Parents and grandparents buy small musical robots online as presents for children of three and over. We want a battery-powered dancing toy robot for the floor. At one switch it plays a tune, lights its eyes and hands, swings its arms and legs, and steps across a smooth floor.

We sell through our own web shop and online marketplaces, and post each toy in a single carton. Toys come back when trim has shaken loose on the way, or when the drive dies the first time a child grabs a leg. A child will hold the limbs while it dances, twist the arms by hand, and lean on the head. None of this may harm it. The face should look like a space helmet with a tinted window.

The toy retails at about €20, so the cost aim is tight. It must meet EN 71-1 and run on household AA cells. The cells must be reachable only with a tool, and whatever fastens their cover must not come loose as a small part.

| Need | Target or limit |
|---|---|
| Volume | 100,000 a year |
| Factory cost, packed, without cells | under €6 |
| Height × width × depth, limbs in any position | 230 × 220 × 90 mm |
| Mass with cells | under 450 g |
| Supply | 4.5 V from AA cells (IEC LR6, up to 14.5 × 50.5 mm) |
| Dance | 50 to 80 steps a minute, at least 30 mm a step |
| Press on the head | 110 N |
| Pull on anything a child can grip | 90 N |
| Push across a hand or foot | 15 N |
| Limb held while running | no damage |
| Openings at moving limbs | do not admit an 8 mm rod |

# The design

**What a three-year-old does to it**

1. *The press sets the legs.* I take 310 g with cells, a weight of 3.0 N, so handling governs strength. A press of 110 N puts 55 N on each foot. With the legs fully spread, each foot stands 42 mm outboard of its hip. The crank, 30.5 mm from the hip, must then hold 55 × 42 / 30.5 = 76 N. Together these load each hip pivot with about 110 N.

**A step without a stride**

2. *The legs swing sideways.* A fore-and-aft stride of 28 mm at the foot needs a belly slot about 23 mm wide, which takes a finger. Flat links, 5.4 mm thick and swinging in their own plane, leave through slots 6.1 mm wide.

3. *Wheels and pawls turn the swing into travel.* Legs that open and close on plain soles go nowhere. Each boot gets two 18 mm wheels that roll sideways, and a pawl lets the heel wheel roll one way only. The boots then hold in turn. Each foot moves 112 mm × 0.26 rad ≈ 29 mm along its arc. I expect about 45 mm a turn after tipping and pawl play.

4. *The ankles are passive.* Each lies 3.5 mm inboard of the wheels, so the weight holds the boot on its stop. With the legs closed it holds up to a side force of 3.7 / 17.6 = 0.21 of the load. I estimate that a step asks 0.13.

**One motor for four limbs**

5. *One crank drives everything.* A second motor for the arms adds 24 g, a driver and leads, and the €6 aim rules it out. Two eccentrics, half a turn apart, work forks on the legs. A third lifts a slider that swings both arms through 25°.

6. *A 130-size motor through 51.84:1.* The stages are 8:32, 10:36 and 10:36 at module 0.5. They give 3,400 / 51.84 = 66 rpm, one step a turn, and 0.7 × 51.84 × 0.65 = 24 mN m. Lifting the body takes about 12 mN m; with arms and friction I estimate 22. A leg throw of 4 mm swings each leg 7.5° either way. A 5 mm throw would ask about 25 mN m, more than the motor's rating.

**Letting go before something breaks**

7. *A slip clutch sits on the crank.* A sideways push of 15 N at the ankle returns 15 × 103 / 30.5 × 4 ≈ 200 mN m to the crank. Toothed faces under a coil spring slip at about 65 mN m, estimated. That limits the output gear's teeth to 65 / 9 = 7 N.

8. *The arms click.* Each shoulder hub is split by 24 face teeth under a light spring. A child can turn the arm in 15° steps without driving the gears.

9. *The shoulder posts take the pull.* A 5.4 mm post spans 13 mm between its ribs and the rear shell. A 90 N pull gives 90 × 13 / 4 / 15.3 = 19 MPa in the ABS.

**Ninety millimetres from toe to back**

10. *The cells lie crosswise behind the drive.* The drive is about 40 mm deep. Cells pointing fore and aft would add 50.5 mm and pass the limit before any shell wall. Three stacked crosswise fit behind it.

11. *The shells split front and back.* All shafts run fore and aft, so the mechanism and arms drop into the front shell from behind. A left-and-right split would mean threading shafts and limbs into both halves. The walls are 1.6 mm ABS, closed by six screws.

12. *Most of the trim is locked in.* Crown and ears have two snap blades each, which catch ledges in the rear shell. A 90 N pull on an ear gives 45 / 12.6 + 45 × 1.1 / 2.94 = 20 MPa in a blade's neck. Mouth and dots are fitted from behind the shell. The visor rim and chest panel go in from the front and rely on glue.

**Thirteen leads, some past moving legs**

13. Hand leads run through the shoulder hubs and loop behind the leg links, so the arms can swing. Combs in the neck hold the hand and motor leads. Twelve leads reach the main board through five keyed plugs; the other joins the cells to the switch. One four-way plug joins back to front, with 70 mm of slack for service.

**Tools that 100,000 toys pay for**

- Shells, boots, arms, gearbox and most trim: injection-moulded ABS, with draft and thin walls.
- Visor, chest panel and hand domes: moulded SAN, for clear, tinted or black gloss.
- Leg links, shoulder levers, wheels and running parts: moulded acetal and PA6. Meshing gears pair one with the other. The three larger gears are gated in sunk webs, clear of their faces.
- Crankshaft: cold-headed C10C steel. Heading forms the square and collar without milling, which serves the cost aim; only the clip groove is turned.
- Battery contacts: stamped DC01 steel, nickel-plated. Springs are coiled from spring steel.
- Boards: FR4 laminate, etched and soldered.
- Bought: motor, speaker, switch, plugs and sockets, steel pins, screws, clip and ties.

**From the gearbox outward**

1. Press the pinion on the motor. Load pins, gears and crankshaft into the front gearbox half, close it, insert the motor, and press on the arm eccentric.
2. Close each boot round its link, pawl and wheels; screw on the covers and snap on the sole.
3. Close each arm round its dome and lamp board, then cement on its plate.
4. Fit contacts, switch and speaker to the rear shell.
5. Fit face, chest and boards to the front shell, then the gearbox, levers, slider, eccentrics and legs. Add clip and cover plate.
6. Lay in arms, springs and antennas, plug in the leads, and drive the six shell screws.
7. Snap on crown and ears. Fit cells and door.

For service, slacken the shell screws by two turns; crown and ears then come free.

**Against the brief**

- Volume: met; the made structural and running pieces come from moulds, dies, coilers or headers.
- Cost: not costed; to be priced before tools are ordered. One motor, and links, soles, wheels and arm plates shared left and right, serve it.
- Size: met. Height is 208 mm with the legs closed, width 194 mm with both arms on their upper stops, depth 81 mm.
- Mass: met on estimate, 310 g. The finished toy may come out nearer 370 g; to be weighed.
- Supply: met, three AA cells in series; the bay takes the largest.
- Steps: 66 a minute at rated load and 4.5 V, met; at about 3.6 V it falls to 50, so the pace on part-used cells must be measured. Length, about 45 mm, to be tested.
- Press: to be tested. Hip posts see about 20 MPa; I estimate 40 MPa in a fork's inner prong.
- Pull: to be tested; shoulder posts and ear blades work out near 20 MPa.
- Push across a limb: to be tested. A link bent over the shell's edge sees 15 × 36 / 18 = 30 MPa.
- Held limb: to be tested; clutch and clicks are there for it.
- Openings: met; the leg slots are 6.1 mm wide, the boots' openings round the links 5.8 mm, and the gaps beside the shoulder hubs 1.3 mm at most.
- Cell access and loose fasteners: met; two hooks and one captive screw hold the door.
- EN 71-1 as a whole: to be tested, drops and small parts included.
- Parcel post: not shown. Visor rim, chest panel and arm plates hang on glue; its hold against shaking and 90 N must be worked out, or snaps added.
- Tune and lights: speaker, lamp boards and switch are drawn; of the boards' parts only the sockets are in the model, so lamps, tune chip and drivers must be designed in.

Weak spots still open: 24 mN m against 22 is a thin margin, and at 370 g it is gone, so the dance slows; a last stage of 10:40, in a gearbox about 1 mm taller, would give 26 at 59 steps a minute, but fall to 50 at about 3.9 V. The clutch's slip torque depends on its grease, so grease and spring must be settled by trial. Past 13° of spread, which each turn passes, the sole's inner edge touches the floor and the ankle gives; if it drags, the edge needs a bevel.

design.py (build123d, millimetres) builds the pieces and their assembly, and ends with product, the parts list, where each made piece names the folder of its shop programs. Its other words: bodies: what moves as one, the first standing still; joins: how the copies of a body hold; joints: a tree, each at 0 in the pose drawn; holds_by: the pair that keeps a setting, or hand, or load; stops: copies that meet at the end of a range; loops: pins that close a linkage; couples: gears, screws, belts and cables; followers: pushed along until they touch; rolls: how it runs on the floor; springs: their two ends; cables: drawn only; order: each copy with the way it comes from, and how far; show: about six seconds of the product at work; along: threaded on before the wire is fixed; yearly: how many are made in a year; spec: the ratings, loads, sizes and flows of such a product; turn: leaves its place by turning; drives: what moves each axis. Part 1 of 3:

FILE: design.py
"""Dancing toy robot: one motor and a crank open and close both legs and flap both arms."""

import math
from bisect import bisect
from functools import cache
from itertools import accumulate

from build123d import *


# Body frame: x to the robot's left, y to its back, z up; the seam of the shells is y = 0.
# Outlines of symmetric features list their right half. Sides are FRONT and REAR, on a boot INNER and OUTER.
FRONT, REAR = INNER, OUTER = -1, 1
WALL = 1.6
GAP = 0.1  # between mouldings that nest
PLAY = 0.2  # between a moulding and what moves on it
RUN = 0.3  # where both are mouldings, or one swells with damp
DRAFT, PIN_DRAFT = 1, 0.6
RELIEF = 0.5

# Tapping screws and their bosses
SCREW_D, SCREW_LONG, SCREW_SHORT = 2.2, 8, 6.5
SMALL_SCREW_D, SMALL_SCREW = 2, 5
PILOT_D, SMALL_PILOT_D, CLEAR_D = 1.75, 1.6, 2.5
POST_D, WELL_D, WELL_OUTER_D, SOCKET_DEPTH = 4.8, 4.6, 7, 1
PEG_D, LEAD_IN = 3, 0.5

# Head
HEAD_R, HEAD_Z = 38.8, 162
FACE_R, FACE_Y, FACE_BEVEL = 41, 5.3, 1.3
FACE = [(0, 181.2), (9, 181.4), (14.5, 183.7), (24.5, 179), (33, 173), (33.2, 163), (31.3, 153.3), (24.8, 146.7), (21.5, 137.2), (11, 136.8), (7.4, 140.2), (0, 140.4)]
VISOR = [(0, 177.2), (9.8, 177.6), (14.5, 180.3), (26.4, 173.4), (25.7, 166), (23.3, 159), (19.3, 153), (9, 153), (8.2, 155), (0, 155.3)]
RIM_W, RIM_PROUD, RIM_LIP, VISOR_T, VISOR_DEPTH = 1.8, 1, 0.7, 1.2, 2.3
MASK_PEGS = [(0, 172), (0, 160.5)]
EYE, EYE_RING, PUPIL_R, EYE_BAR = (11.4, 167), (3.9, 5.7), 2.7, 2
MOUTH = [(8.7, 148), (7.3, 143.9)]
CROWN_RADII = (39.2, 40.2, 40.4)
CROWN = [(0, -29.8), (9, -28.5), (17, -24.8), (22.8, -19.6), (19.4, -13.5), (19.4, 0), (19.4, 28), (15, 31.7), (8, 34), (0, 34.9)]
CROWN_BEAD, CROWN_RIB = (9.9, -24, 31), (13.7, -17.5, 25.5)
EAR_Z, EAR_R, EAR_BASE_R = 160, 15.5, 40.9
EAR_LOBES, EAR_LOBE_R, EAR_LOBE_W, EAR_STUD_R = (0, 120, 240), 22.7, 8.2, 18
EAR_DRUM = [(0, 44.9), (5, 44.7), (9.6, 43.9), (9.9, 42.7), (11.2, 42.5), (11.4, 41.2), (12.7, 41), (13, 37), (0, 37)]
EAR_KNOB_AT, EAR_CRESCENT_R = (-4.3, 167), 8.3
EAR_KNOB = [(0, 45.1), (1.3, 45.1), (1.5, 44.7), (2.4, 44.6), (2.6, 44), (3.8, 43.9), (4, 42.9), (5.3, 42.7), (5.7, 37.5), (0, 37.5)]
BLADE_X, BLADE_W, BLADE_T, BLADE_TIP = 9.5, 9, 2.2, 21.5  # snap blades of crown and ears
GROOVE, GROOVE_FLOOR, GROOVE_R = (25, 27), 0.3, 0.4
ANTENNA_ANGLE, ANTENNA_SEAT, ANTENNA_NECK_D, ANTENNA_FLAT = 48.5, 38.1, 6.4, 5.6
ANTENNA = [(0, 6.8), (1.3, 6.7), (1.5, 6.2), (2.6, 6.1), (2.8, 5.4), (3.8, 5.2), (4.1, 2.9), (5.3, 2.7), (5.5, 1.7), (6.8, 1.5), (6.8, 0.1)]
SOUND_SLOTS = [(0, 168.5, 10), (0, 162.5, 10), (0, 156.2, 10), (9.4, 165, 5.6), (-9.4, 165, 5.6), (9.4, 155, 5.6), (-9.4, 155, 5.6)]
SOUND_SLOT_H = 2.2
NAPE_LINE = [(36.5, 153.5), (25, 153.5), (16, 145)]
TEMPLE = [(23, 189.5), (23, 168), (32.4, 161), (32.2, 177.5), (28, 184.8)]
TEMPLE_STUDS = [(27.5, 171, 7), (28.5, 178.3, 3), (25.8, 182.8, 3)]
STUD_SLOT_ANGLE = 50
SWITCH_Z, SWITCH_RECESS, SWITCH_FLOOR = 138, (14, 7.8), 25
KNOB, KNOB_TOP, SWITCH_TRAVEL = (7.5, 5.3), 29, 3

# Torso and neck: z, half width, depth to the front, depth to the back, fullness of the front and of the back
TORSO = [(40, 41.4, 28.5, 35.5, 2.25, 2.2), (63, 42.2, 34.3, 37.8, 2.25, 2.2), (72, 42.3, 36.3, 38.7, 2.25, 2.2), (82, 41.9, 37.3, 39.1, 2.25, 2.25),
         (92, 40.8, 36.7, 38.8, 2.25, 2.35), (102, 39.1, 34.6, 38.1, 2.25, 2.5), (110, 37, 31.7, 36.6, 2.3, 2.75), (116, 34.4, 28.8, 33.1, 2.3, 2.85),
         (120.5, 30.8, 25.2, 28.4, 2.25, 2.6), (123, 27.4, 22.7, 25.7, 2.15, 2.3), (125.5, 24.4, 21, 23.8, 2.05, 2.1), (128, 22.8, 20.6, 22.8, 2, 2),
         (130, 23, 21.8, 23, 2, 2), (132, 24.2, 23.5, 24.2, 2, 2), (135, 25.6, 25.2, 25.6, 2, 2)]
CREASE, CREASE_SLOPE = TORSO[1], 1.25
BELLY_Z, BELLY_X, BELLY_H, BELLY_Y = 78, 44, 35.3, {FRONT: 35.8, REAR: 39.5}
SMILE_Z, SMILE_R = 50, 25
CHEST = [(20.3, 110.5), (29.2, 91.7), (19.2, 80.7)]
CHEST_DEPTH, CHEST_PROUD, CHEST_PEG = 0.6, 0.9, (19, 90)
COLLAR_PAD, COLLAR_RIBS, COLLAR_RIB_L = [(15.3, 123.5), (14.3, 116.2)], (117.5, 118.7, 119.9, 121.1), 25
DOT_Z, DOT_D, DOT_DISH_D, DOT_RING_D, DOT_PITCH = 72.7, 5.7, 3.4, 8.2, 12.5
DOTS = [((k - 1.5) * DOT_PITCH, DOT_Z) for k in range(4)]
NECK_BOSS_D, NECK_BOSS_Y = 11.5, 27
TONGUE, TONGUE_H = (0.85, 1.55), 1  # the lip of the seam, measured in from the skin

# Shell screws: x, z, and the y at which the front post meets the rear well
SHOULDER_X, SHOULDER_Z, ARM_Y = 42.5, 114.5, 1.5
HEAD_SCREW, NECK_SCREW, BELLY_SCREW = (25.8, 160.5, -8), (0, 126.5, -3), (0, 47.6, 1.5)
SHELL_SCREWS = [HEAD_SCREW, (-HEAD_SCREW[0], *HEAD_SCREW[1:]), NECK_SCREW, BELLY_SCREW]
SHOULDERS = [(SHOULDER_X, SHOULDER_Z), (-SHOULDER_X, SHOULDER_Z)]
SHOULDER_POST_D, SHOULDER_JOINT_Y = 5.4, 9

# Shoulder lugs: radius, and distance from the arm's middle plane
HUB_R, HUB_HALF, LUG_FACE = 11.7, 5.7, 6
LUG = [(11.8, 0), (11.5, 12), (10.8, 12.2), (10.5, 15), (6, 15.2), (4.3, 13.8)]
LUG_BUTTON = [(3.1, 13.8), (2.4, 15.3), (0, 15.5)]
SCOOP_R, SCOOP_FLOOR, SCOOP_FLARE = 12.3, 11.6, 8

# Battery bay for three IEC LR6 cells (14.5 x 50.5 at most) and its door
CELL_D, CELL_L, CELL_Y, CELL_PITCH, BAY_Z = 14.3, 50.3, 22, 14.6, 93.3
BAY, BAY_FLOOR = (55, 44.2), 14.6
DOOR, DOOR_R, DOOR_T = (56.8, 47.6), 2.5, 1.85
DOOR_NOTCH, DOOR_TAB_W, DOOR_SEAT_Y, DOOR_SCREW_Z = (12, 57.5), 8.6, 31.3, 62.5
DOOR_TAB = [(DOOR_SEAT_Y, 58.6), (DOOR_SEAT_Y, 66), (35.8, 68.6), (35.9, 71)]  # its back: y, z
DOOR_HOOK_X, DOOR_HOOK_W, DOOR_RIB_X = 11, 6, 16
DOOR_SEAT_T, WAIST_D, WAIST_L = 1.3, 1.5, 2.5  # the captive screw's waist
DOOR_PANELS = [[(22.5, 119), (18, 102)], [(14.5, 82.7), (19, 68)]]
DOOR_VENT = (25, 108.7, 7.4)
CONTACT_T, CONTACT_W, CONTACT_H, CONTACT_R, DIMPLE_D, DIMPLE_H = 0.3, 10, 11.6, 3, 2.6, 0.6
TAG_W, TAG_FOLD, TAG_BEND_R, TAG_HOLE_D, TAG_HOLE_END, TAG_SLIT = 3, 4, 0.3, 1.1, 1.3, 1
CELL_SPRING_D, CELL_SPRING_WIRE, CELL_SPRING_COILS, CELL_SPRING_FREE = 4.8, 0.4, 3.5, 8

# Arm, from the shoulder axis with the cuff level: height, inner edge, outer edge
BELL = [(-38.7, -2.5, 35.9), (-30, -1.7, 32.7), (-20, 0.4, 28.2), (-13, 3.2, 24.2), (-7, 5.8, 19.6)]
UPPER_ARM = (10.7, -8.7, 9.8, 12.7)  # centre, radius, half height
ARM_WALL, CUFF_X = 1.5, 16.7
CUFF = [(16.5, -40.6), (20.3, -40.4), (20.3, -37.8), (18.2, -37.2), (18, -36.7), (16.5, -37), (16.5, -37.9), (17.5, -38.1), (17.5, -39.3), (16.5, -39.5)]
ARM_SCREWS = [(2.6, -29.5), (28.3, -29.5)]
ARM_PLATE, ARM_PLATE_T, BOND = [(12.6, -17), (27, -11.6), (40, -34.5), (13.2, -26.7)], 1.35, 0.05
ARM_BARS = [((18, -18), (18.5, -21.5), (18.2, -25)), ((21.7, -16.8), (22.5, -21.5), (22.2, -26.2))]
ARM_BAR_W, ARM_BAR_H = 2, 1.5
ELBOW_AT, ELBOW_TILT, ELBOW_D = (29.6, -23), 26, 12.6
DOME_R, DOME_Z, DOME_FLANGE = 16.9, -34.6, (17.3, -39.2, -38.2)
DOME_FACETS = [(0, 1, 0), (20, 6, 0), (39, 12, 15), (58, 12, 0), (76, 12, 15)]  # polar angle, count, first azimuth
HUB_TEETH, HUB_TOOTH_H, HUB_CREST, HUB_BORE, HUB_BOSS_D = 24, 1.6, 0.25, 5.85, 8.6
CLICK_LIFT = 1.3  # the room that the teeth need to ride over widens the gap at the rear lug
ARM_STOP, STOP_TAPER, ARM_LIMITS = (182, 14.5, 2.8), 9, (4.7, 54)  # the stop's angle, reach and width; its taper; the arm against the torso and against the stop
CLICK_SPRING_D, CLICK_SPRING_WIRE, CLICK_SPRING_COILS, CLICK_SPRING_FREE, CLICK_SPRING_Y = 10, 0.6, 5.5, 11.3, (LUG_FACE - CLICK_LIFT, LUG[-1][1] - WALL)
SPRING_CUP_H, HUB_WEB, HAND_LAMP_Z = 2.5, (1.1, 4.2), -26
WIRE_IN, WIRE_OUT, WIRE_WINDOW_W, WIRE_WINDOW_Y = -45, 167, 2.6, (1.9, 3.3)
ARM_ANGLES = (12, 12 + 360 / HUB_TEETH)

# Boot, from the middle of the sole under the ankle: x outward. Shoe: height, toe, heel, half width, fullness
SHOE = [(1.7, -42.6, 32.6, 19.6, 3.4), (10, -42.6, 32.6, 19.6, 3.4), (14.3, -42.2, 32.4, 19.4, 3.4), (18.5, -40, 31.4, 18.6, 3.3), (22.2, -35.8, 29.3, 17, 3.1),
        (24.8, -30, 26.7, 14.3, 2.9), (26.5, -23.3, 23.3, 10.4, 2.6), (27.3, -17, 19, 6.5, 2.5)]
# Cover: height, front, back, depth outward, depth inward, fullness
SHIN = [(3, -26, 27, 22.6, 22.8, 3.4), (12, -25.5, 26.8, 22.8, 23.4, 3.4), (20, -24, 26.2, 22.1, 23.1, 3.3), (27, -21.2, 24.2, 20.2, 21.5, 3.1),
        (34, -17.5, 20, 17, 18.8, 2.9), (41, -13.9, 15.3, 13, 14.7, 2.6), (51, -9, 9.3, 7.3, 7.4, 2.3)]
SHIN_EDGE = [(-33, 49), (-12, 5), (9.5, 5), (12.6, 15.5), (39, 49), (39, 60), (-33, 60)]
TONGUE_ROWS = [(23, -28.2, 0, 19, 3), (27.4, -27.3, 0, 19, 3), (30.2, -23.4, 0, 18, 3), (35, -18.9, 0, 17, 2.9), (42, -14.3, 0, 14, 2.6)]
BOOT_WALL, BOOT_TOP, BOOT_TOP_SLOPE, BOOT_DISH_R = 1.4, 44.6, 18, 70
BOOT_TONGUE, HEEL_PAD = (19.4, 24.4, 41), (15.4, 30.5, 36)  # width, bottom, top
DISC_Z, DISC = 18.4, [(0, 25.4), (7, 25.1), (7.2, 24.3), (8.6, 24.2), (8.8, 23.2), (10, 23), (10.1, 17), (0, 17)]
BOOT_BARS = {OUTER: [((-9.8, 34.4), (0, 37.3), (9.8, 34.4)), ((-6.4, 30.9), (0, 32.7), (6.4, 30.9))],
             INNER: [((-8, 24.8), (0, 27.5), (8, 24.8)), ((-5.5, 20.5), (0, 22.2), (5.5, 20.5))]}
BOOT_BAR_W, TOWER = 2.7, {OUTER: (11.3, 39.5), INNER: (10.3, 31.5)}  # the core's tower under the cover
BOOT_SCREWS, BOOT_JOINT_X = [(-14.2, 31.2), (14.2, 31.2)], -3
SOLE_WALL, SOLE_FLOOR, SOLE_WAIST_Z, SOLE_RIM = 2, 1.6, 3.2, 9.3
SOLE_DIP, SOLE_CAP = [(19.5, 14), (14.5, 4.4)], [(4.5, 14), (10.8, 13.2), (14.5, 8)]
HOOK_Y, HOOK_W, HOOK_T, HOOK_Z, BARB = (-28, 20.8), 8, 1, 3.6, 0.8
CORE_PEGS, CORE_PEG_D = [(HOOK_Y[0], 18), (9.5, 5)], 2.2
ANKLE_X, ANKLE_Z, ANKLE_D, ANKLE_SWING, OPENING = -3.5, 13, 4, 10, (-11.2, 2.55)
WHEEL_D, WHEEL_W, WHEEL_HUB_L, WHEEL_GATE_X, AXLE_Z, AXLE_D, AXLE_L = 18, 4.5, 10, 2.7, 4.3, 2, 14
PAWL = [(3.72, -10.8), (5.2, -10.15), (6.3, -5), (4.5, 0), (1, 1.5), (-0.5, -1.2), (3.3, -7.5)]
RATCHET_R, RATCHET_TEETH, RATCHET_PHASE, RATCHET_W, PAWL_Z, PAWL_PIN_D, BULKHEAD_T = (4, 5), 12, 22, 3, AXLE_Z + 12.5, 2.2, 1.2

# Legs: flat links that hang on the hip posts; the boot's origin lies at FOOT from the hip, with the leg plumb
HIP_X, HIP_Z, HIP_D, HIP_BOSS_D, LEG_Y, LEG_T = 11, 114, 5.4, 8, 3, 5.4
FOOT, LEG_MID = (11.2, -115.5), 9
SHANK, SHANK_W = [(0, 0), (8, -15), (11, -30), (9.4, -50), (9.4, -80)], 8.6
SHANK_RIBS = [((9, -20), 11), ((10.2, -40), -5), ((9.4, -55), 0), ((9.4, -69), 62), ((9.4, -69), -62), ((8.7, -90), -4)]
FORK_T, FORK_L = 2.4, 36.5  # the two forks pass each other
FORK = [(0, 3), (20, 19.5), (28, 11.5), (FORK_L, 8.7), (FORK_L, -9.2), (26, -14.5), (18, -13), (0, -4)]  # along and across its slot
LEG_SLOT = [(15.5, 40), (15.5, 52), (33, 65.5), (48, 65.5), (48, 40)]

# Drive: 130 motor, three spur stages of module 0.5 (51.84 : 1), slip clutch, three eccentrics on a square shaft
MOTOR_Z, MOTOR_FACE_Y = 63.5, -16
MOTOR_D, MOTOR_FLATS, MOTOR_L, MOTOR_BOSS_D, MOTOR_SHAFT_L, MOTOR_TAG = 20.4, 15.4, 25.1, 6.15, 9, (7.6, 1.7)
MODULE, SHIFT, BACKLASH, STAGES, GEAR_W = 0.5, 0.4, 0.1, [(8, 32), (10, 36), (10, 36)], 2.2
GEAR_PLAY, MESH_IN = 0.15, 0.08  # the load pushes the gears apart by their play, so their axes stand a little closer
GEAR_Y, PIN_D, PIN_L, FIRST_GEAR_ANGLE = (-25.6, -23, -20.3), 2, 10, 35
PINION_W, PINION_HUB_D, PINION_L, WEB_R, GATE_SINK = 3, 4.6, 6, 2.1, 0.7
CRANK_Z, CRANK_ANGLE, LEG_THROW, ARM_THROW, LEG_ECCENTRIC_D, ARM_ECCENTRIC_D = 85.5, 65, 4, 3.5, 13, 12
SQUARE, SEAT_D, COLLAR_D, JOURNAL_D, CRANK_HUB_D = 2.2, 3.2, 4, 2, 8.6
SHOULDER_Y, SQUARE_TAPER, LEG_ECCENTRIC_T, ARM_GATE_X = -5.5, 0.6, 2.6, 3.6
CLIP_GROOVE, CLIP_GROOVE_W, CLIP_D, CLIP_T, CLIP_Y = 1.5, 0.45, 4, 0.4, LEG_Y + LEG_T / 2  # DIN 6799 E-clip
CLUTCH_D, CLUTCH_TEETH, CLUTCH_TOOTH_H, CLUTCH_LIFT, CLUTCH_Y = 7.4, 8, 0.8, 1.2, -16.2
SPRING_D, SPRING_WIRE, SPRING_COILS, SPRING_FREE, SPRING_Y = 6.6, 0.7, 4.5, 13, (-14.3, -6.3)
BOX, BOX_R, BOX_WALL, BOX_Y = (44, 59, 97), (6, 13), 1.4, (-27.4, -17.5, -2.2)  # width, bottom, top; front, split, deck
BOX_HEAD = (32.6, 119.5)  # the rear half rises to the hips: width, top
SPIGOT_D, SPIGOT_H = 4, 1.5
BOX_SCREWS, BOX_MOUNTS = [(-24.3, 72), (24.3, 89)], [(25.3, 80.5), (-25.3, 80.5), (21.5, 99), (-21.5, 99)]
COVER_SCREWS, COVER_T, MOUNT_T = [(HIP_X, HIP_Z), (-HIP_X, HIP_Z), (12, 56.5), (-12, 56.5)], 1.5, 2.4
SLIDER_T, SLIDER_W, SLIDER_BAR, SLIDER_SLOT_Z, LEVER_R, LEVER_PIN_D, LEVER_TAIL_W = 2, 24.6, (15, 20.8), 26, 16.5, 3, 4.6

# Electrics
SPEAKER_D, SPEAKER_Y, SPEAKER_H, CLAMP_X, PAD_D, PAD_T = 28, 33.5, 6, 17.6, 6, 1
SWITCH_PITCH, SWITCH_PLATE_Y, SWITCH_LEVER = 19, 22, 3
BOARD_T = 1
MAIN_BOARD, MAIN_BOARD_AT, MAIN_BOARD_HOLE = (40, 30), (-12, 150), (16.5, 2)
EYE_BOARD, EYE_BOARD_AT, EYE_BOARD_HOLE = (45, 23), (-18, 166), (19.4, 5.5)
LAMP_BOARD = (24, 12)
BOARD_HOLE_D, BOARD_R, WIRE_D = 2.4, 1.5, 1
TIE_W, TIE_T, TIE_R, TIE_Y, ARM_TIE_R = 2.5, 0.8, 3.67, 5.5, 14.9
COMB_Z, COMB_Y, COMB_SLOTS, CHANNEL_X, CHANNEL_Z = 128, (-5.5, -1), (9.5, 14), 5, (84, 104)
LOOP_AT, LOOP_R, LOOP_Y = (22.5, 113), 4.5, 7.6  # the slack of a hand's leads, between leg link and battery bay
# JST PH sockets on the main board: ways, and the middle of the pins as seen from the parts' side
SOCKETS = {"back": (4, (-8, -11)), "motor": (2, (10, -11)), "right hand": (2, (-13, 11)), "left hand": (2, (13, 11)), "eyes": (2, (0, 11))}
PH_PITCH, PH_END, PH_SIDES, PH_WALL, PH_FLOOR, PH_SOCKET_H, PH_PLUG_H = 2, 1.95, (-2.8, 1.7), 0.5, 1.8, 6, 8
PH_GRIP = 0.02  # a side: the plug's friction lock in its socket
# Wire pads, plus and minus, on the lamps' boards as seen from the parts' side
EYE_PADS, LAMP_PADS = ((1.8, 9), (-1.8, 9)), ((1.8, 4), (-1.8, 4))

# Worked out from the above
MOTOR_BACK_Y = MOTOR_FACE_Y + MOTOR_L
CLAMP_Y = SPEAKER_Y - SPEAKER_H - PAD_T
CENTRES = [MODULE * sum(stage) / 2 - MESH_IN for stage in STAGES]
ANKLE = (FOOT[0] + ANKLE_X, FOOT[1] + ANKLE_Z)
FORK_ANGLE = math.degrees(math.atan2(HIP_X, HIP_Z - CRANK_Z)) + LEG_MID
CRANK_REACH = math.hypot(HIP_X, HIP_Z - CRANK_Z)
CONTACT_AXIS = CELL_Y - BAY_FLOOR
PLUS_X = BAY[0] / 2 - CONTACT_T - DIMPLE_H
CELL_SPRING_X = (CELL_L - PLUS_X, BAY[0] / 2 - CONTACT_T)
ARM_LEAD_Y = sum(WIRE_WINDOW_Y) / 2
CELL_Z = [BAY_Z + k * CELL_PITCH for k in (-1, 0, 1)]
CELL_WAYS = (1, -1, 1)


def polar(radius, angle, centre=(0, 0)):
    return centre[0] + radius * math.cos(math.radians(angle)), centre[1] + radius * math.sin(math.radians(angle))


def bearing(a, b):
    return math.degrees(math.atan2(b[1] - a[1], b[0] - a[0]))


def leg_angle(side, crank=CRANK_ANGLE):
    """How far the leg on that side (+1 is +x) is spread: its fork points at its eccentric."""
    x, z = polar(LEG_THROW, side * crank, (0, CRANK_Z))
    return FORK_ANGLE + math.degrees(math.atan2(x - HIP_X, HIP_Z - z))


def lever_angle(lift):
    """How far the shoulder lever's tail points down when the slider is lifted so far from mid-stroke."""
    return math.degrees(math.asin((SHOULDER_Z - CRANK_Z - SLIDER_SLOT_Z - lift) / LEVER_R))


MOTOR_AT, CRANK_AT = (0, MOTOR_Z), (0, CRANK_Z)
FIRST_AT = polar(CENTRES[0], FIRST_GEAR_ANGLE, MOTOR_AT)
SECOND_AT = polar(CENTRES[1], bearing(FIRST_AT, CRANK_AT) - math.degrees(math.acos(math.dist(FIRST_AT, CRANK_AT) / 2 / CENTRES[1])), FIRST_AT)
SLIDER_LIFT = polar(ARM_THROW, CRANK_ANGLE + 90)[1]
LEVER_ANGLE = lever_angle(SLIDER_LIFT)


# ---------------------------------------------------------------- sketches and plain features

def plane(axis, at):
    """The sketch plane square to an axis: (y, z) on "x", (x, z) on "y", (x, y) on "z"."""
    return {"x": Plane.YZ.offset(at), "y": Plane.XZ.offset(-at), "z": Plane.XY.offset(at)}[axis]


def way(axis):
    return Vector(*(float(axis == a) for a in "xyz"))


def both(half):
    """A whole outline from its right half."""
    return [*half, *((-x, z) for x, z in reversed(half) if x)]


def pair(x, z):
    return [(x, z), (-x, z)]


def grown(points, by):
    """The polygon with every side moved outward."""
    corners = [Vector(*p) for p in points]
    sense = math.copysign(1, sum(a.cross(b).Z for a, b in zip(corners, corners[1:] + corners[:1])))
    normals = [(b - a).normalized().cross(Vector(0, 0, sense)) for a, b in zip(corners, corners[1:] + corners[:1])]
    return [tuple(c + (m + n) * (by / (1 + m.dot(n))))[:2] for c, m, n in zip(corners, normals[-1:] + normals, normals)]


def rounded(corners, radii):
    """A closed wire through the corners, each rounded to its radius or as far as its sides allow."""
    turns = []
    for a, b, c, radius in zip(corners[-1:] + corners, corners, corners[1:] + corners[:1], radii):
        u, v = (a - b).normalized(), (c - b).normalized()
        half = math.radians(u.get_angle(v)) / 2
        reach = min(radius / math.tan(half), 0.45 * (a - b).length, 0.45 * (c - b).length)
        turns.append([b + u * reach, b + (u + v).normalized() * (reach * (1 - math.sin(half)) / math.cos(half)), b + v * reach] if reach > 0.05 else [b])
    edges = []
    for turn, after in zip(turns, turns[1:] + turns[:1]):
        edges += [Edge.make_three_point_arc(*turn)] if turn[1:] else []
        edges.append(Edge.make_line(turn[-1], after[0]))
    return Wire(edges)


def outline(points, radius=0, by=0):
    """A polygon, grown by so much, with its corners rounded."""
    corners = [Vector(*p) for p in grown(points, by)]
    sense = sum(a.cross(b).Z for a, b in zip(corners, corners[1:] + corners[:1]))
    return Face(rounded(corners if sense > 0 else corners[::-1], [radius] * len(corners)))


def oblong(width, height, at=(0, 0), radius=0):
    return outline([(at[0] + i * width / 2, at[1] + k * height / 2) for i, k in ((-1, -1), (1, -1), (1, 1), (-1, 1))], radius)


def disc(d, at=(0, 0)):
    return Face(Wire.make_circle(d / 2, Plane((*at, 0))))


def stadium(length, width, at=(0, 0), angle=0):
    with BuildSketch() as slot:
        with Locations(at):
            SlotOverall(length, width, rotation=angle)
    return slot.face()


def curved_bar(points, width):
    with BuildSketch() as bar:
        SlotArc(Edge.make_three_point_arc(*points), width)
    return bar.face()


def prism(face, a, b, draft=0, axis="y"):
    """A sketch extruded along the axis from a to b; with draft it narrows toward b."""
    section, run = plane(axis, a) * face, way(axis) * (b - a)
    if not draft:
        return Solid.extrude(section, run)
    return Solid.extrude_taper(section if section.normal_at().dot(run) > 0 else -section, run, draft)


def peg(at, a, b, d, draft=0, axis="y"):
    """A round feature along the axis: d across at a, and wider by its draft toward b."""
    base = Plane(plane(axis, a).from_local_coords((*at, 0)), z_dir=way(axis) * (b - a))
    base = base.rotated(tuple(way(axis) * 37))
    if not draft:
        return Solid.make_cylinder(d / 2, abs(b - a), base)
    return Solid.make_cone(d / 2, d / 2 + abs(b - a) * math.tan(math.radians(draft)), abs(b - a), base)


def pilot(at, mouth, floor, d=PILOT_D, axis="y"):
    """A cored hole for a tapping screw or a peg: d across where that grips, a little wider at its mouth."""
    return peg(at, mouth, floor, d + 0.07, -PIN_DRAFT, axis)


def lead_in(at, mouth, inward, d, size=LEAD_IN):
    """The chamfer at the mouth of a hole d across that runs along y, inward from there."""
    return peg(at, mouth + inward * size, mouth, d, 45)


def turned(profile, at=(0, 0), axis="y", radius=0, corners=slice(None)):
    """A profile of (radius, place along the axis) revolved about that axis, with some or all of its corners rounded."""
    sheet = plane(axis, 0)
    centre, out = sheet.from_local_coords((*at, 0)), (sheet.x_dir * 3 - sheet.y_dir * 4) / 5
    wire = rounded([centre + out * r + way(axis) * h for r, h in profile], [radius * (p[0] > 0 and p in profile[corners]) for p in profile])
    return Solid.revolve(Face(wire), 360, Axis(centre, way(axis)))


def block(x, y, z):
    return Solid.make_box(abs(x[1] - x[0]), abs(y[1] - y[0]), abs(z[1] - z[0]), Plane((min(x), min(y), min(z))))


def rib(at, length, root, tip, thickness=1.2, angle=0, axis="y"):
    """A drafted rib that is so thick at its tip."""
    swell = 2 * abs(tip - root) * math.tan(math.radians(PIN_DRAFT))
    return prism(Pos(*at) * Rot(0, 0, angle) * oblong(length + swell, thickness + swell), root, tip, PIN_DRAFT, axis)


def eased(solid, outward, radius):
    """The solid with the edges of its outermost face rounded."""
    top = max(solid.faces(), key=lambda face: face.normal_at().dot(Vector(outward)))
    return solid.solid().fillet(radius, top.outer_wire().edges())


def face_teeth(count, radius, height, y, side, phase=0):
    """V grooves that leave a ring of face teeth about y on a piece lying on that side of it."""
    half = math.pi * radius / count * (1 + GAP / height)
    groove = outline([(y + side * height / 2, 0), (y - side * (height / 2 + GAP), -half), (y - side * (height / 2 + GAP), half)])
    return [Rot(0, -phase - k * 360 / count, 0) * prism(groove, radius * 0.55, radius + 1, axis="x") for k in range(count)]


# ---------------------------------------------------------------- sculpted bodies

def smooth(rows, count):
    """Rows at even steps, on curves that pass through the given ones and never overshoot them."""
    steps = [math.hypot(b[0] - a[0], max(abs(v - u) for u, v in zip(a[1:4], b[1:4]))) for a, b in zip(rows, rows[1:])]
    rates = [[(v - u) / h for u, v in zip(a, b)] for a, b, h in zip(rows, rows[1:], steps)]
    slopes = [rates[0], *([2 * p * q / (p + q) if p * q > 0 else 0 for p, q in zip(a, b)] for a, b in zip(rates, rates[1:])), rates[-1]]
    marks, out = [0, *accumulate(steps)], []
    for i in range(count):
        s = marks[-1] * i / (count - 1)
        k = min(bisect(marks, s), len(steps)) - 1
        t, h = (s - marks[k]) / steps[k], steps[k]
        out.append([(1 + 2 * t) * (1 - t) ** 2 * a + t * (1 - t) ** 2 * h * p + t * t * (3 - 2 * t) * b + t * t * (t - 1) * h * q
                    for a, b, p, q in zip(rows[k], rows[k + 1], slopes[k], slopes[k + 1])])
    return out


def inset(rows, wall):
    """Rows (height, from, to, depth, fullness) of the surface that lies a wall further in."""
    out = []
    for k, row in enumerate(rows):
        a, b = rows[max(k - 1, 0)], rows[min(k + 1, len(rows) - 1)]
        out.append([row[0], *(row[i] + sign * wall * math.hypot(1, (b[i] - a[i]) / (b[0] - a[0])) for i, sign in ((1, 1), (2, -1), (3, -1))), row[4]])
    return out


def half_section(height, x0, x1, depth, n, past):
    """Half a rounded section that spans x0 to x1 at the parting y = 0, leans in from there for draft, and runs a little past it."""
    lean, reach = math.tan(math.radians(DRAFT)), depth + past
    half = (x1 - x0) / 2 / (1 - (past / reach) ** n) ** (1 / n)
    fine = []
    for k in range(241):
        c, s = polar(1, 0.75 * k)
        y = reach * abs(s) ** (2 / n) * (0 < k < 240) - past
        fine.append(Vector((x0 + x1) / 2 + (half - lean * y) * math.copysign(abs(c) ** (2 / n), c), y, height))
    run = [0, *accumulate((b - a).length for a, b in zip(fine, fine[1:]))]
    spots = [(bisect(run, s := run[-1] * k / 16) - 1, s) for k in range(1, 16)]
    points = [fine[0], *(fine[i] + (fine[i + 1] - fine[i]) * ((s - run[i]) / (run[i + 1] - run[i])) for i, s in spots), fine[-1]]
    ends = [Vector(-lean, up, 0).normalized() * (run[-1] / 16) for up in (1, -1)]
    return Wire([Edge.make_spline(points, ends, parameters=list(range(17)), scale=False), Edge.make_line(fine[-1], fine[0])])


def lofted(rows, past, turn=0):
    return Rot(0, 0, turn) * Solid.make_loft([half_section(*row, past) for row in rows], ruled=len(rows) == 2)


def ball(radius, centre=(0, 0, HEAD_Z), pole=(0, 0, 1), back=(0, 1, 0)):
    """A sphere whose poles and seam are turned away from the part that is used."""
    return Solid.make_sphere(radius, Plane(centre, x_dir=back, z_dir=pole))


def egg(centre, radii, pole=(1, 0, 0), back=(0, 0, 1)):
    shape = ball(1, (0, 0, 0), pole, back)
    return shape.transform_geometry(Matrix([[*(r * (i == k) for i, r in enumerate(radii)), centre[k]] for k in range(3)]))


def head(side, wall=0):
    return ball(HEAD_R - wall, pole=(0, -side * 0.28, 0.96), back=(0, -side * 0.96, -0.28))


def face_ball(depth=0):
    return ball(FACE_R - depth, (0, FACE_Y, HEAD_Z))


def torso_rows(side, wall):
    return inset(smooth([(z, -a, a, rear if side > 0 else front, m if side > 0 else n) for z, a, front, rear, n, m in TORSO], 46), wall)


@cache
def torso(side, wall=0):
    return lofted(torso_rows(side, wall), 2 + wall, 90 - 90 * side)


def torso_skin(side, depth):
    """The torso's surface moved in along the draw by so much: the floor of a recess, or the top of a relief."""
    return Pos(0, -side * depth, 0) * torso(side)


def belly(side, wall=0):
    return egg((0, 0, BELLY_Z), (BELLY_X - wall, BELLY_Y[side] - wall, BELLY_H - wall))


def chamfer_rows(side, wall):
    z, a, front, rear, n, m = CREASE
    return inset([(z + k / CREASE_SLOPE, -a - k, a + k, (rear if side > 0 else front) + k, m if side > 0 else n) for k in (-15, 7.5)], wall)


@cache
def lower_body(side, wall=0):
    """Torso and neck, ending below in the chamfer and the belly."""
    with BuildPart() as waste:
        add(block((-60, 60), (-60, 60), (30, CREASE[0] + 4)))
        add(lofted(chamfer_rows(side, wall), 5, 90 - 90 * side), mode=Mode.SUBTRACT)
        add(belly(side, wall), mode=Mode.SUBTRACT)
    return torso(side, wall) - waste.part


def seam(wall):
    """The body's outline at the seam, a wall in from the skin."""
    rows = torso_rows(FRONT, wall)
    with BuildSketch() as sides:
        with BuildLine():
            Spline([(x, z) for z, _, x, *_ in rows])
            Spline([(x, z) for z, x, *_ in rows])
            for z, x0, x1, *_ in (rows[0], rows[-1]):
                Line((x0, z), (x1, z))
        make_face()
        (z0, _, x0, *_), (z1, _, x1, *_) = chamfer_rows(FRONT, wall)
        add(outline(both([(x0, z0), (x1, z1), (x1, HEAD_Z)])), mode=Mode.INTERSECT)
        with Locations((0, BELLY_Z)):
            bowl = Ellipse(BELLY_X - wall, BELLY_H - wall, mode=Mode.PRIVATE)
        add(bowl & oblong(100, 40, (0, CREASE[0] - 22)))
        add(disc(2 * (HEAD_R - wall), (0, HEAD_Z)))
    return sides.face()


def face_recess():
    """The sunken face with its bevelled border."""
    def on(points, radius, y, more):
        return Wire.make_polygon([(x, y + more - math.sqrt(radius ** 2 - x * x - (z - HEAD_Z) ** 2), z) for x, z in points])

    low, high = grown(both(FACE), -FACE_BEVEL), both(FACE)
    wires = [Wire.make_polygon([(x, -5, z) for x, z in low]), on(low, FACE_R, FACE_Y, 0.7), on(high, HEAD_R, 0, -0.7), Wire.make_polygon([(x, -45, z) for x, z in high])]
    return Solid.make_loft(wires, ruled=True) - face_ball()


def lug(side, at, wall):
    profile = [(11.8 - wall, -3), (11.5 - wall, 12 - wall), (9.9 - wall / 2, 13.8 - wall), (0, 13.8 - wall)] if wall else LUG + (LUG_BUTTON if side < 0 else [(0, LUG[-1][1])])
    return turned([(r, ARM_Y + side * d) for r, d in [(0, profile[0][1]), *profile]], at, radius=0 if wall else 2, corners=slice(2, None))


def door_outline(by=0):
    return oblong(DOOR[0] + 2 * by, DOOR[1] + 2 * by, (0, BAY_Z), DOOR_R + by)


def bay(wall=0):
    grow = 2 * (wall + (45 - BAY_FLOOR) * math.tan(math.radians(PIN_DRAFT)))
    return prism(oblong(BAY[0] + grow, BAY[1] + grow, (0, BAY_Z), 0.8 + wall), 45, BAY_FLOOR - wall, PIN_DRAFT)


@cache
def trunk(side, wall=0):
    """Head, torso and shoulder lugs of one shell with their deep recesses: the skin, or the room a wall further in."""
    with BuildPart() as body:
        add(lower_body(side, wall))
        add(head(side, wall))
        floor = ARM_Y + side * (SCOOP_FLOOR - wall)
        add([peg(at, floor, side * 40, 2 * (SCOOP_R + wall), SCOOP_FLARE) for at in SHOULDERS], mode=Mode.SUBTRACT)
        add([lug(side, at, wall) for at in SHOULDERS])
        if side == FRONT:
            add(prism(outline(both(FACE), by=wall / 2), -45, -5) - face_ball(wall) if wall else face_recess(), mode=Mode.SUBTRACT)
            add(prism(outline(both(VISOR), by=GAP + wall * 0.8), -45, -5) - face_ball(VISOR_DEPTH + wall), mode=Mode.SUBTRACT)
        else:
            add(prism(door_outline(wall * 0.9 + 0.15), 45, 16, PIN_DRAFT) - torso_skin(REAR, DOOR_T + GAP + wall * 1.1), mode=Mode.SUBTRACT)
            add(bay(wall), mode=Mode.SUBTRACT)
            width, bottom = DOOR_NOTCH
            add(prism(oblong(width + 2 * wall + 0.4, 15 + 2 * wall, (0, bottom + 7.5), 1.5), 45, DOOR_SEAT_Y - wall, DRAFT), mode=Mode.SUBTRACT)
            length, height = SWITCH_RECESS
            add(prism(stadium(length + 2 * wall + 1.5, height + 2 * wall + 1.5, (0, SWITCH_Z)), 40, SWITCH_FLOOR - wall, 4), mode=Mode.SUBTRACT)
    return body.part


@cache
def outside(side):
    """All that lies beyond the middle of a shell's wall: posts and ribs are trimmed by it."""
    return block((-70, 70), (side * 0.5, side * 70), (30, 220)) - trunk(side, WALL / 2)


# ---------------------------------------------------------------- body shells and their trim

def antenna_seat(side):
    return Pos(0, 0, HEAD_Z) * Rot(0, side * ANTENNA_ANGLE, 0) * Pos(0, 0, ANTENNA_SEAT)


def antenna_flats():
    return [antenna_seat(side) * turned([(2, 0.02), (9, -0.15), (9, 3), (2, 3)], axis="z") for side in (1, -1)]


def blade_places(cap):
    """Crown (0) and ears (1, -1) each have two blades on the seam; z points outward."""
    centre = Pos(0, 0, EAR_Z if cap else HEAD_Z) * Rot(0, 90 * cap, 0)
    return [centre * Pos(x, 0, 0) for x in (BLADE_X, -BLADE_X)]


def blade_groove(x0, x1):
    return prism(outline([(y, z) for y, z in zip((GROOVE_FLOOR, 4, 4, GROOVE_FLOOR), sorted(GROOVE * 2))], GROOVE_R), x0, x1, axis="x")


def blades(cap):
    """Their grooves snap over ledges in the rear shell, and come free when the shell screws are slackened by two turns. A pull of 90 N puts 20 MPa in the necks."""
    ramp = outline([(BLADE_T / 2 + GAP, GROOVE[0] - 0.6), (0, BLADE_TIP - GAP), (BLADE_T, BLADE_TIP - GAP)])
    blade = rib((0, 0), BLADE_W, 44, BLADE_TIP, BLADE_T, axis="z") - [blade_groove(-BLADE_W, BLADE_W), prism(ramp, -BLADE_W, BLADE_W, axis="x")]
    return [place * blade for place in blade_places(cap)]


def ledges():
    """T ribs in the rear shell for the blades."""
    ledge = rib((0, GROOVE[0] + 0.8), BLADE_W - 2, 34, GROOVE_FLOOR + GAP, 1.3) + rib((0, GROOVE[0] + 8), 14.4, 34, BLADE_T / 2 + RELIEF, 1, 90)
    return [place * ledge for cap in (0, 1, -1) for place in blade_places(cap)]


def seam_openings(half):
    """Cut from a shell: room for the arm hubs and the legs, half slots for the blades of crown and ears, half holes for the antennas."""
    cuts = [peg(at, ARM_Y - LUG_FACE, ARM_Y + LUG_FACE, 2 * (HUB_R + 2 * PLAY)) for at in SHOULDERS]
    cuts += [place * block((-BLADE_W / 2 - 0.3, BLADE_W / 2 + 0.3), (half * (BLADE_T / 2 + 0.22), -half * 3), (31, 41)) for cap in (0, 1, -1) for place in blade_places(cap)]
    cuts += [antenna_seat(side) * peg((0, 0), -3, 3, ANTENNA_NECK_D + 2 * GAP, axis="z") for side in (1, -1)]
    return cuts + [prism(outline([(side * x, z) for x, z in LEG_SLOT]), 0, LEG_Y + LEG_T / 2 + 2 * PLAY) for side in (1, -1)]


def front_posts():
    """Place, tip and the floor of the pilot hole of each plain screw post in the front shell."""
    shell = [((x, z), y, floor) for (x, z, y), floor in zip(SHELL_SCREWS, (-20, -20, -14, -9))]
    boards = [(at, EYE_BOARD_AT[0] - BOARD_T, -25.1) for at in pair(EYE_BOARD_HOLE[0], EYE_BOARD_AT[1] + EYE_BOARD_HOLE[1])]
    boards += [(at, MAIN_BOARD_AT[0], -26) for at in pair(MAIN_BOARD_HOLE[0], MAIN_BOARD_AT[1] - MAIN_BOARD_HOLE[1])]
    return shell + boards + [(at, BOX_Y[1], -28.5) for at in BOX_MOUNTS]


def wire_comb(side):
    """A rib in the neck whose slots grip the leads of hands and motor, clear of seam and hips."""
    floor, tip = COMB_Y
    slots = [rib((side * x, COMB_Z), 4, tip + 1, floor, WIRE_D, 90) for x in COMB_SLOTS]
    return rib((side * 15, COMB_Z), 16, -25, tip, 1) - slots


def make_front_shell():
    with BuildPart() as skin:
        add(trunk(FRONT))
        # Seat of the chest panel, the collar pad with its ribs, the rings round the dots, the crescent on the belly
        add(prism(outline(both(CHEST), 1.2, GAP), -45, -15) - torso_skin(FRONT, CHEST_DEPTH), mode=Mode.SUBTRACT)
        pad = outline(both(COLLAR_PAD), 2) - [stadium(COLLAR_RIB_L, 0.6, (0, z)) for z in COLLAR_RIBS]
        add(prism(pad.face(), -45, -15) - torso_skin(FRONT, 0.6), mode=Mode.SUBTRACT)
        add([peg(at, -45, -25, DOT_RING_D) & torso_skin(FRONT, -RELIEF) for at in DOTS])
        crescent = disc(2 * SMILE_R, (0, SMILE_Z + SMILE_R)) & oblong(60, 20, (0, CREASE[0] - 10.4))
        add(prism(crescent.face(), -45, -10) & belly(FRONT, -RELIEF))
    with BuildPart() as shell:
        add(skin.part)
        add(trunk(FRONT, WALL), mode=Mode.SUBTRACT)
        add(block((-70, 70), (0, 70), (30, 220)), mode=Mode.SUBTRACT)
        add(prism((seam(TONGUE[0]) - seam(TONGUE[1])).face(), 0, TONGUE_H))
        add(antenna_flats(), mode=Mode.SUBTRACT)
        add(seam_openings(FRONT), mode=Mode.SUBTRACT)
        # Screw posts; those of the shoulders carry the arms, and their ribs take the thrust of the levers and brace them to the lugs
        posts = [peg(at, tip, -45, POST_D, PIN_DRAFT) for at, tip, _ in front_posts()]
        posts += [peg(at, SHOULDER_JOINT_Y, -20, SHOULDER_POST_D, PIN_DRAFT) for at in SHOULDERS]
        posts += [rib(at, 9.4, -20, ARM_Y - HUB_HALF - 0.02, 1, angle) for at in SHOULDERS for angle in (45, 135)]
        posts += [rib(at, 2 * (LUG[0][0] - WALL / 2), -20, ARM_Y - LUG_FACE - RELIEF, 0.9, angle) for at in SHOULDERS for angle in (45, 135)]
        posts += [rib((0, BELLY_SCREW[1] - 3.2), 2.5, -20, -1.5, 2.5), wire_comb(1), wire_comb(-1)]
        add([post - outside(FRONT) for post in posts])
        add([pilot(*post) for post in front_posts()] + [pilot(at, SHOULDER_JOINT_Y, -6) for at in SHOULDERS], mode=Mode.SUBTRACT)
        # Windows for eyes, mouth and dots, and holes for the pegs of eye mask and chest panel
        windows = [*(disc(2 * EYE_RING[1] + 0.6, at) for at in pair(*EYE)), outline(both(MOUTH), 0.6, GAP)]
        windows += [disc(DOT_D + 2 * GAP, at) for at in DOTS] + [disc(PEG_D + GAP, at) for at in MASK_PEGS + pair(*CHEST_PEG)]
        add([prism(window, -45, -24) for window in windows], mode=Mode.SUBTRACT)
    return shell.part

def rear_wells():
    """Place and joint of each screw well in the rear shell."""
    return [((x, z), y) for x, z, y in SHELL_SCREWS] + [(at, SHOULDER_JOINT_Y) for at in SHOULDERS]


def rear_posts():
    """Place, tip, floor and size of the pilot hole of the posts for speaker clamp and switch."""
    return [(at, CLAMP_Y, 33, PILOT_D) for at in pair(CLAMP_X, HEAD_Z)] + [(at, SWITCH_PLATE_Y, 27.1, SMALL_PILOT_D) for at in pair(SWITCH_PITCH / 2, SWITCH_Z)]


def hook_pockets():
    """Under the shell's edge above the door, for the door's two hooks."""
    top = BAY_Z + DOOR[1] / 2
    return [block((x - DOOR_HOOK_W / 2 - 0.5, x + DOOR_HOOK_W / 2 + 0.5), (24, 40), (top - 3, top + 3.5)) & torso_skin(REAR, DOOR_T) for x in (DOOR_HOOK_X, -DOOR_HOOK_X)]


def contact_places():
    """Side, middle height and width of the four contact plates; the first two are the ends of the series."""
    ends = [(side, BAY_Z + side * CELL_PITCH, CONTACT_W) for side in (1, -1)]
    return ends + [(side, BAY_Z - side * CELL_PITCH / 2, CONTACT_W + CELL_PITCH) for side in (1, -1)]


def contact_guides():
    """Lipped ribs on the bay's end walls, behind which the contact plates slide. The lips keep a cell that lies the wrong way round off the plus dimple."""
    wall = BAY[0] / 2
    hook = [(0.8, 0), (0.8, 1.2), (-1.5, 1.2), (-1.5, -1), (-CONTACT_T - GAP, -1), (-CONTACT_T - GAP, 0)]
    return [prism(outline([(side * (wall + u), z + end * (width / 2 + v)) for u, v in hook]), BAY_FLOOR - 0.5, BAY_FLOOR + 7, PIN_DRAFT)
            for side, z, width in contact_places() for end in (1, -1)]


def make_rear_shell():
    with BuildPart() as skin:
        add(trunk(REAR))
        # The line across the nape, the two temple panels with their slotted studs, the ring round the neck screw
        nape = both(NAPE_LINE)
        add(prism(outline(nape + [(x, z - 0.7) for x, z in reversed(nape)]), 45, 3) - head(REAR, 0.3), mode=Mode.SUBTRACT)
        for side in (1, -1):
            panel = outline([(side * x, z) for x, z in TEMPLE], 0.8) - [disc(d, (side * x, z)) for x, z, d in TEMPLE_STUDS]
            add(prism(panel.face(), 45, 3) - Pos(0, -0.7, 0) * head(REAR), mode=Mode.SUBTRACT)
            slots = [stadium(d - 0.4, 0.6, (side * x, z), side * STUD_SLOT_ANGLE) for x, z, d in TEMPLE_STUDS[1:]]
            add([prism(slot, 45, 3) - Pos(0, -RELIEF, 0) * head(REAR) for slot in slots], mode=Mode.SUBTRACT)
            x, z, d = TEMPLE_STUDS[0]
            add(peg((side * x, z), 45, 15, d * 0.6) & head(REAR, -0.6))
        add(turned([(0, 21), (NECK_BOSS_D / 2 + 0.3, 21), (NECK_BOSS_D / 2, NECK_BOSS_Y - 1), (NECK_BOSS_D / 2 - 1, NECK_BOSS_Y), (0, NECK_BOSS_Y)], NECK_SCREW[:2]))
    with BuildPart() as shell:
        add(skin.part)
        add(trunk(REAR, WALL), mode=Mode.SUBTRACT)
        add(block((-70, 70), (-70, 0), (30, 220)), mode=Mode.SUBTRACT)
        add(prism(seam(TONGUE[0] - GAP), -1, TONGUE_H + GAP), mode=Mode.SUBTRACT)
        add(antenna_flats(), mode=Mode.SUBTRACT)
        add(seam_openings(REAR), mode=Mode.SUBTRACT)
        # Screw wells, posts, the speaker's seat and the boss of the door screw
        inside = [peg(at, y - SOCKET_DEPTH, 45, WELL_OUTER_D, PIN_DRAFT) for at, y in rear_wells()[:4]]
        tip, r = ARM_Y + LUG_FACE, CLICK_SPRING_D / 2 - CLICK_SPRING_WIRE - RUN - GAP  # the shoulders' bosses are coned to enter their springs
        inside += [turned([(0, tip), (r - LEAD_IN, tip), (r, tip + 3 * LEAD_IN), (r + GAP, 20), (0, 20)], at) for at in SHOULDERS]
        inside += [peg(at, tip, 45, POST_D - 0.4, PIN_DRAFT) for at, tip, *_ in rear_posts()]
        r = SPEAKER_D / 2 + PLAY
        inside += [turned([(r - 1.4, 40), (r - 1.3, SPEAKER_Y), (r, SPEAKER_Y), (r + 0.1, SPEAKER_Y - 2.5), (r + 1.3, SPEAKER_Y - 2.5), (r + 1.5, 40)], (0, HEAD_Z))]
        inside += [peg((0, DOOR_SCREW_Z), DOOR_SEAT_Y - SCREW_LONG - 0.6, 40, POST_D, PIN_DRAFT)]
        add([feature - outside(REAR) for feature in inside] + [ledge & head(REAR, WALL / 2) for ledge in ledges()])
        add(contact_guides())
        holes = [pilot(*post) for post in rear_posts()] + [pilot((0, DOOR_SCREW_Z), DOOR_SEAT_Y, DOOR_SEAT_Y - SCREW_LONG + 0.6)]
        for at, y in rear_wells():
            socket = (SHOULDER_POST_D if at in SHOULDERS else POST_D) / 2 + GAP
            holes.append(turned([(0, y - 2), (socket + 0.3, y - 2), (socket, y), (CLEAR_D / 2, y), (CLEAR_D / 2, y + WALL), (WELL_D / 2, y + WALL), (WELL_D / 2 + 0.45, y + 45), (0, y + 45)], at))
        add(holes, mode=Mode.SUBTRACT)
        # Sound slots, the knob's slot, slits for the contacts' tags, pockets for the door's hooks
        cuts = [prism(stadium(length, SOUND_SLOT_H, (x, z)), 45, SPEAKER_Y) for x, z, length in SOUND_SLOTS]
        cuts += [prism(stadium(KNOB[0] + SWITCH_TRAVEL + 2 * RELIEF, KNOB[1] + 2 * PLAY, (0, SWITCH_Z)), 30, SWITCH_PLATE_Y)]
        cuts += [block((side * BAY[0] / 2, side * (BAY[0] / 2 - TAG_SLIT)), (10, BAY_FLOOR), (z - TAG_W / 2 - GAP, z + TAG_W / 2 + GAP)) for side in (1, -1) for z in CELL_Z]
        add(cuts + hook_pockets(), mode=Mode.SUBTRACT)
    return shell.part


def make_battery_door():
    top = BAY_Z + DOOR[1] / 2
    with BuildPart() as door:
        add(prism(door_outline(-PLAY - GAP), 45, 16))
        add(torso(REAR), mode=Mode.INTERSECT)
        add(torso_skin(REAR, DOOR_T), mode=Mode.SUBTRACT)
        add([prism(outline(both(panel)), 45, 20) - torso_skin(REAR, 0.4) for panel in DOOR_PANELS], mode=Mode.SUBTRACT)
        x, z, length = DOOR_VENT
        add(prism(stadium(length, 1.1, (x, z), 90), 45, 20), mode=Mode.SUBTRACT)
        # The tab with the sunk screw, whose thread is driven through the narrow hole once and then stays behind it
        tab = prism(outline(DOOR_TAB + [(y + 2.2, z - 0.9 * (0 < k < 3)) for k, (y, z) in enumerate(DOOR_TAB)][::-1]), -8, 8, axis="x")
        add(tab & prism(oblong(DOOR_TAB_W, 16, (0, DOOR_TAB[0][1] + 8.1), 1.2), DOOR_SEAT_Y - 1, 42, DRAFT))
        add([peg((0, DOOR_SCREW_Z), 30, 45, PILOT_D), peg((0, DOOR_SCREW_Z), DOOR_SEAT_Y + DOOR_SEAT_T, 45, WELL_D)], mode=Mode.SUBTRACT)
        # Two ribs hold the cells down between their contacts
        add([rib(at, 2.75 * CELL_PITCH, 40, CELL_Y + CELL_D / 2 + PLAY, 0.9, 90) & torso_skin(REAR, DOOR_T / 2) for at in pair(DOOR_RIB_X, BAY_Z)])
        # Two hooks that go under the shell's edge
        for x in (DOOR_HOOK_X, -DOOR_HOOK_X):
            span = (x - DOOR_HOOK_W / 2, x + DOOR_HOOK_W / 2)
            hook = (block(span, (24, 40), (top - 1.4, top + 1.4)) & torso_skin(REAR, DOOR_T + 3 * GAP)) + (block(span, (24, 40), (top - 2.6, top - 0.32)) & torso_skin(REAR, 1))
            add(hook - torso_skin(REAR, DOOR_T + 1.9))
    return door.part


def visor_prism(inward):
    return prism(outline(both(VISOR), by=-inward), -19, -40, PIN_DRAFT)


def make_visor_rim():
    """Its lip holds the visor down on the eye mask."""
    with BuildPart() as rim:
        add(eased(visor_prism(0) & face_ball(-RIM_PROUD), (0, -1, 0), 0.5))
        add(face_ball(VISOR_DEPTH - 0.02), mode=Mode.SUBTRACT)
        add(visor_prism(RIM_W - RIM_LIP) & face_ball(), mode=Mode.SUBTRACT)
        add(visor_prism(RIM_W), mode=Mode.SUBTRACT)
    return rim.part


def visor_layer(front, back):
    return (visor_prism(RIM_W - RIM_LIP + GAP) & face_ball(front)) - face_ball(back)


def make_visor():
    with BuildPart() as visor:
        add(visor_layer(0.02, VISOR_T))
    return visor.part


def make_eye_mask():
    with BuildPart() as mask:
        add(visor_layer(VISOR_T + 0.02, VISOR_DEPTH - 0.02))
        add([peg(at, -29.5, -40, PEG_D) & face_ball(VISOR_T + RELIEF) for at in MASK_PEGS])
        with BuildSketch(plane("y", -10)):
            with Locations(*pair(*EYE)):
                Circle(EYE_RING[1])
                Circle(EYE_RING[0], mode=Mode.SUBTRACT)
                Rectangle(3 * EYE_RING[1], EYE_BAR, mode=Mode.SUBTRACT)
                Circle(PUPIL_R)
        extrude(amount=35, mode=Mode.SUBTRACT)
    return mask.part


def make_mouth():
    with BuildPart() as mouth:
        add(eased(prism(outline(both(MOUTH), 0.6), -45, -20) & face_ball(-0.3), (0, -1, 0), 0.4))
        add(prism(outline(both(MOUTH), 1.5, 1.3), -45, -20) & face_ball(WALL + 0.02))  # flange behind the shell
        add(face_ball(WALL + 1), mode=Mode.SUBTRACT)
    return mouth.part


def make_chest_panel():
    with BuildPart() as panel:
        add(eased(prism(outline(both(CHEST), 1.2), -45, -15) & torso_skin(FRONT, -CHEST_PROUD), (0, -1, 0), 0.6))
        add(torso_skin(FRONT, CHEST_DEPTH - 0.02), mode=Mode.SUBTRACT)
        # The groove that sets off its border
        groove = outline(both(CHEST), by=-1) - outline(both(CHEST), by=-1.6)
        add(prism(groove.face(), -45, -15) - torso_skin(FRONT, 0.3 - CHEST_PROUD), mode=Mode.SUBTRACT)
        add([peg(at, -30.2, -40, PEG_D) & torso(FRONT) for at in pair(*CHEST_PEG)])
    return panel.part


def make_dot_strip():
    lining = Pos(0, 0.02, 0) * torso(FRONT, WALL)
    with BuildPart() as strip:
        add(prism(stadium(3 * DOT_PITCH + 7.5, 7.5, (0, DOT_Z)), -45, -20) & lining)  # behind the shell
        add([eased(peg(at, -38, -25, DOT_D - 0.05, PIN_DRAFT) & torso_skin(FRONT, -0.9), (0, -1, 0), 0.6) for at in DOTS])
        add([peg(at, -45, -25, DOT_DISH_D) - torso_skin(FRONT, -0.65) for at in DOTS], mode=Mode.SUBTRACT)
        add(Pos(0, 1.1, 0) * lining, mode=Mode.SUBTRACT)
        add([peg(at, -38, -25, DOT_D - 2.8, PIN_DRAFT) & torso_skin(FRONT, 0.6) for at in DOTS], mode=Mode.SUBTRACT)
    return strip.part


def scalp(above):
    return ball(HEAD_R + above, pole=(1, 0, 0), back=(0, 0, -1))


def crown_skin(above=0):
    return egg((0, 0, HEAD_Z), [r + above for r in CROWN_RADII], back=(0, 0, -1))


def make_crown():
    with BuildSketch() as plan:
        with BuildLine():
            Spline([(-x, y) for x, y in CROWN[3:0:-1]] + CROWN[:4])
            Spline(CROWN[6:] + [(-x, y) for x, y in CROWN[-2:5:-1]])
            for side in (1, -1):
                Polyline([(side * x, y) for x, y in (CROWN[3], CROWN[4], CROWN[6])])
        make_face()
        fillet(plan.vertices(), 2.5)
    half, front, back = CROWN_BEAD
    bead = oblong(2 * half, back - front, (0, (front + back) / 2), 5) - oblong(2 * half - 2, back - front - 2, (0, (front + back) / 2), 4)
    x, front, back = CROWN_RIB
    ribs = [stadium(back - front, 1.9, (side * x, (front + back) / 2), 90) for side in (1, -1)]
    with BuildPart() as crown:
        add(eased(prism(plan.face(), HEAD_Z + 10, HEAD_Z + 45, axis="z") & crown_skin(), (0, 0, 1), 0.7))
        add([prism(face, HEAD_Z + 10, HEAD_Z + 45, axis="z") & crown_skin(RELIEF) for face in (bead.face(), *ribs)])
        add(scalp(0.08), mode=Mode.SUBTRACT)
        add([blade & scalp(0.6) for blade in blades(0)])
    return crown.part


def ear_ball(radius):
    return ball(radius, back=(-1, 0, 0))


@cache
def make_left_ear():
    centre = (0, EAR_Z)
    with BuildSketch() as plan:
        add(disc(2 * EAR_R, centre))
        for angle in EAR_LOBES:
            add(Pos(*centre) * Rot(0, 0, angle) * oblong(12, EAR_LOBE_W, (EAR_LOBE_R - 6, 0), 1.6))
        fillet([v for v in plan.vertices() if abs(math.dist((v.X, v.Y), centre) - EAR_R) < 0.01], 3)
    with BuildPart() as ear:
        add(prism(plan.face(), 25, 45, axis="x") & ear_ball(EAR_BASE_R))
        add(turned(EAR_DRUM, centre, "x", 0.6, slice(-2)))
        add(peg(EAR_KNOB_AT, 41.4, 48, 2 * EAR_CRESCENT_R, 15, "x"), mode=Mode.SUBTRACT)
        add(turned(EAR_KNOB, EAR_KNOB_AT, "x", 0.4, slice(-2)))
        # On each lobe a mock slotted screw and a notch at the tip
        marks = []
        for angle in EAR_LOBES:
            at = polar(EAR_STUD_R, angle, centre)
            marks += [(disc(4.6, at) - disc(3.4, at)).face(), stadium(2.4, 0.6, at, angle + 90)]
            marks += [Pos(*centre) * Rot(0, 0, angle) * outline([(EAR_LOBE_R - 1.7, 1.2), (EAR_LOBE_R - 1.7, -1.2), (EAR_LOBE_R + 1, -2.4), (EAR_LOBE_R + 1, 2.4)])]
        add([prism(mark, 25, 45, axis="x") - ear_ball(EAR_BASE_R - RELIEF) for mark in marks], mode=Mode.SUBTRACT)
        # Hollowed from behind
        room = peg(centre, 42.5, 30, 17.5, 2, "x") - peg(EAR_KNOB_AT, 39.9, 48, 2 * EAR_CRESCENT_R + 2.6, 15, "x")
        add([ear_ball(HEAD_R + 0.05), room, peg(EAR_KNOB_AT, 42.3, 30, 4.6, 2, "x")], mode=Mode.SUBTRACT)
        add([blade & (ear_ball(HEAD_R + 1.4) + peg(centre, 30, 43, 19, axis="x") - peg(EAR_KNOB_AT, 40.6, 48, 2 * EAR_CRESCENT_R + 1.3, 15, "x")) for blade in blades(1)])
    return ear.part


def make_right_ear():
    return mirror(make_left_ear(), Plane.YZ)


def make_antenna():
    neck = ANTENNA_NECK_D / 2
    with BuildPart() as antenna:
        # Stepped stud with a flat toward the face
        trapped = [(neck, 0.02), (neck, -1.45), (neck + 1.3, -1.5), (neck + 1.3, -2.6), (neck - 1.2, -2.7), (neck - 1.5, 4.2), (0, 4.2)]
        add(turned(ANTENNA + trapped, axis="z", radius=0.4, corners=slice(len(ANTENNA) - 1)))
        add(block((-8, 8), (-8, -ANTENNA_FLAT), (-1, 4)), mode=Mode.SUBTRACT)
    return antenna.part


def make_switch_knob():
    back = SWITCH_PLATE_Y + GAP
    with BuildPart() as knob:
        with BuildSketch(plane("y", back)):
            SlotOverall(*KNOB)
        extrude(amount=back - KNOB_TOP, taper=DRAFT)
        fillet(knob.faces().sort_by(Axis.Y)[-1].edges(), 1)
        with BuildSketch(plane("y", back)):
            RectangleRounded(KNOB[0], KNOB[1] + 2.2, 1)  # flange behind the shell
        extrude(amount=back - (SWITCH_FLOOR - WALL - GAP))
        with BuildSketch(plane("y", back)):
            Rectangle(SWITCH_LEVER + GAP, SWITCH_LEVER + GAP)
        extrude(amount=-5.3, mode=Mode.SUBTRACT)
    return knob.part
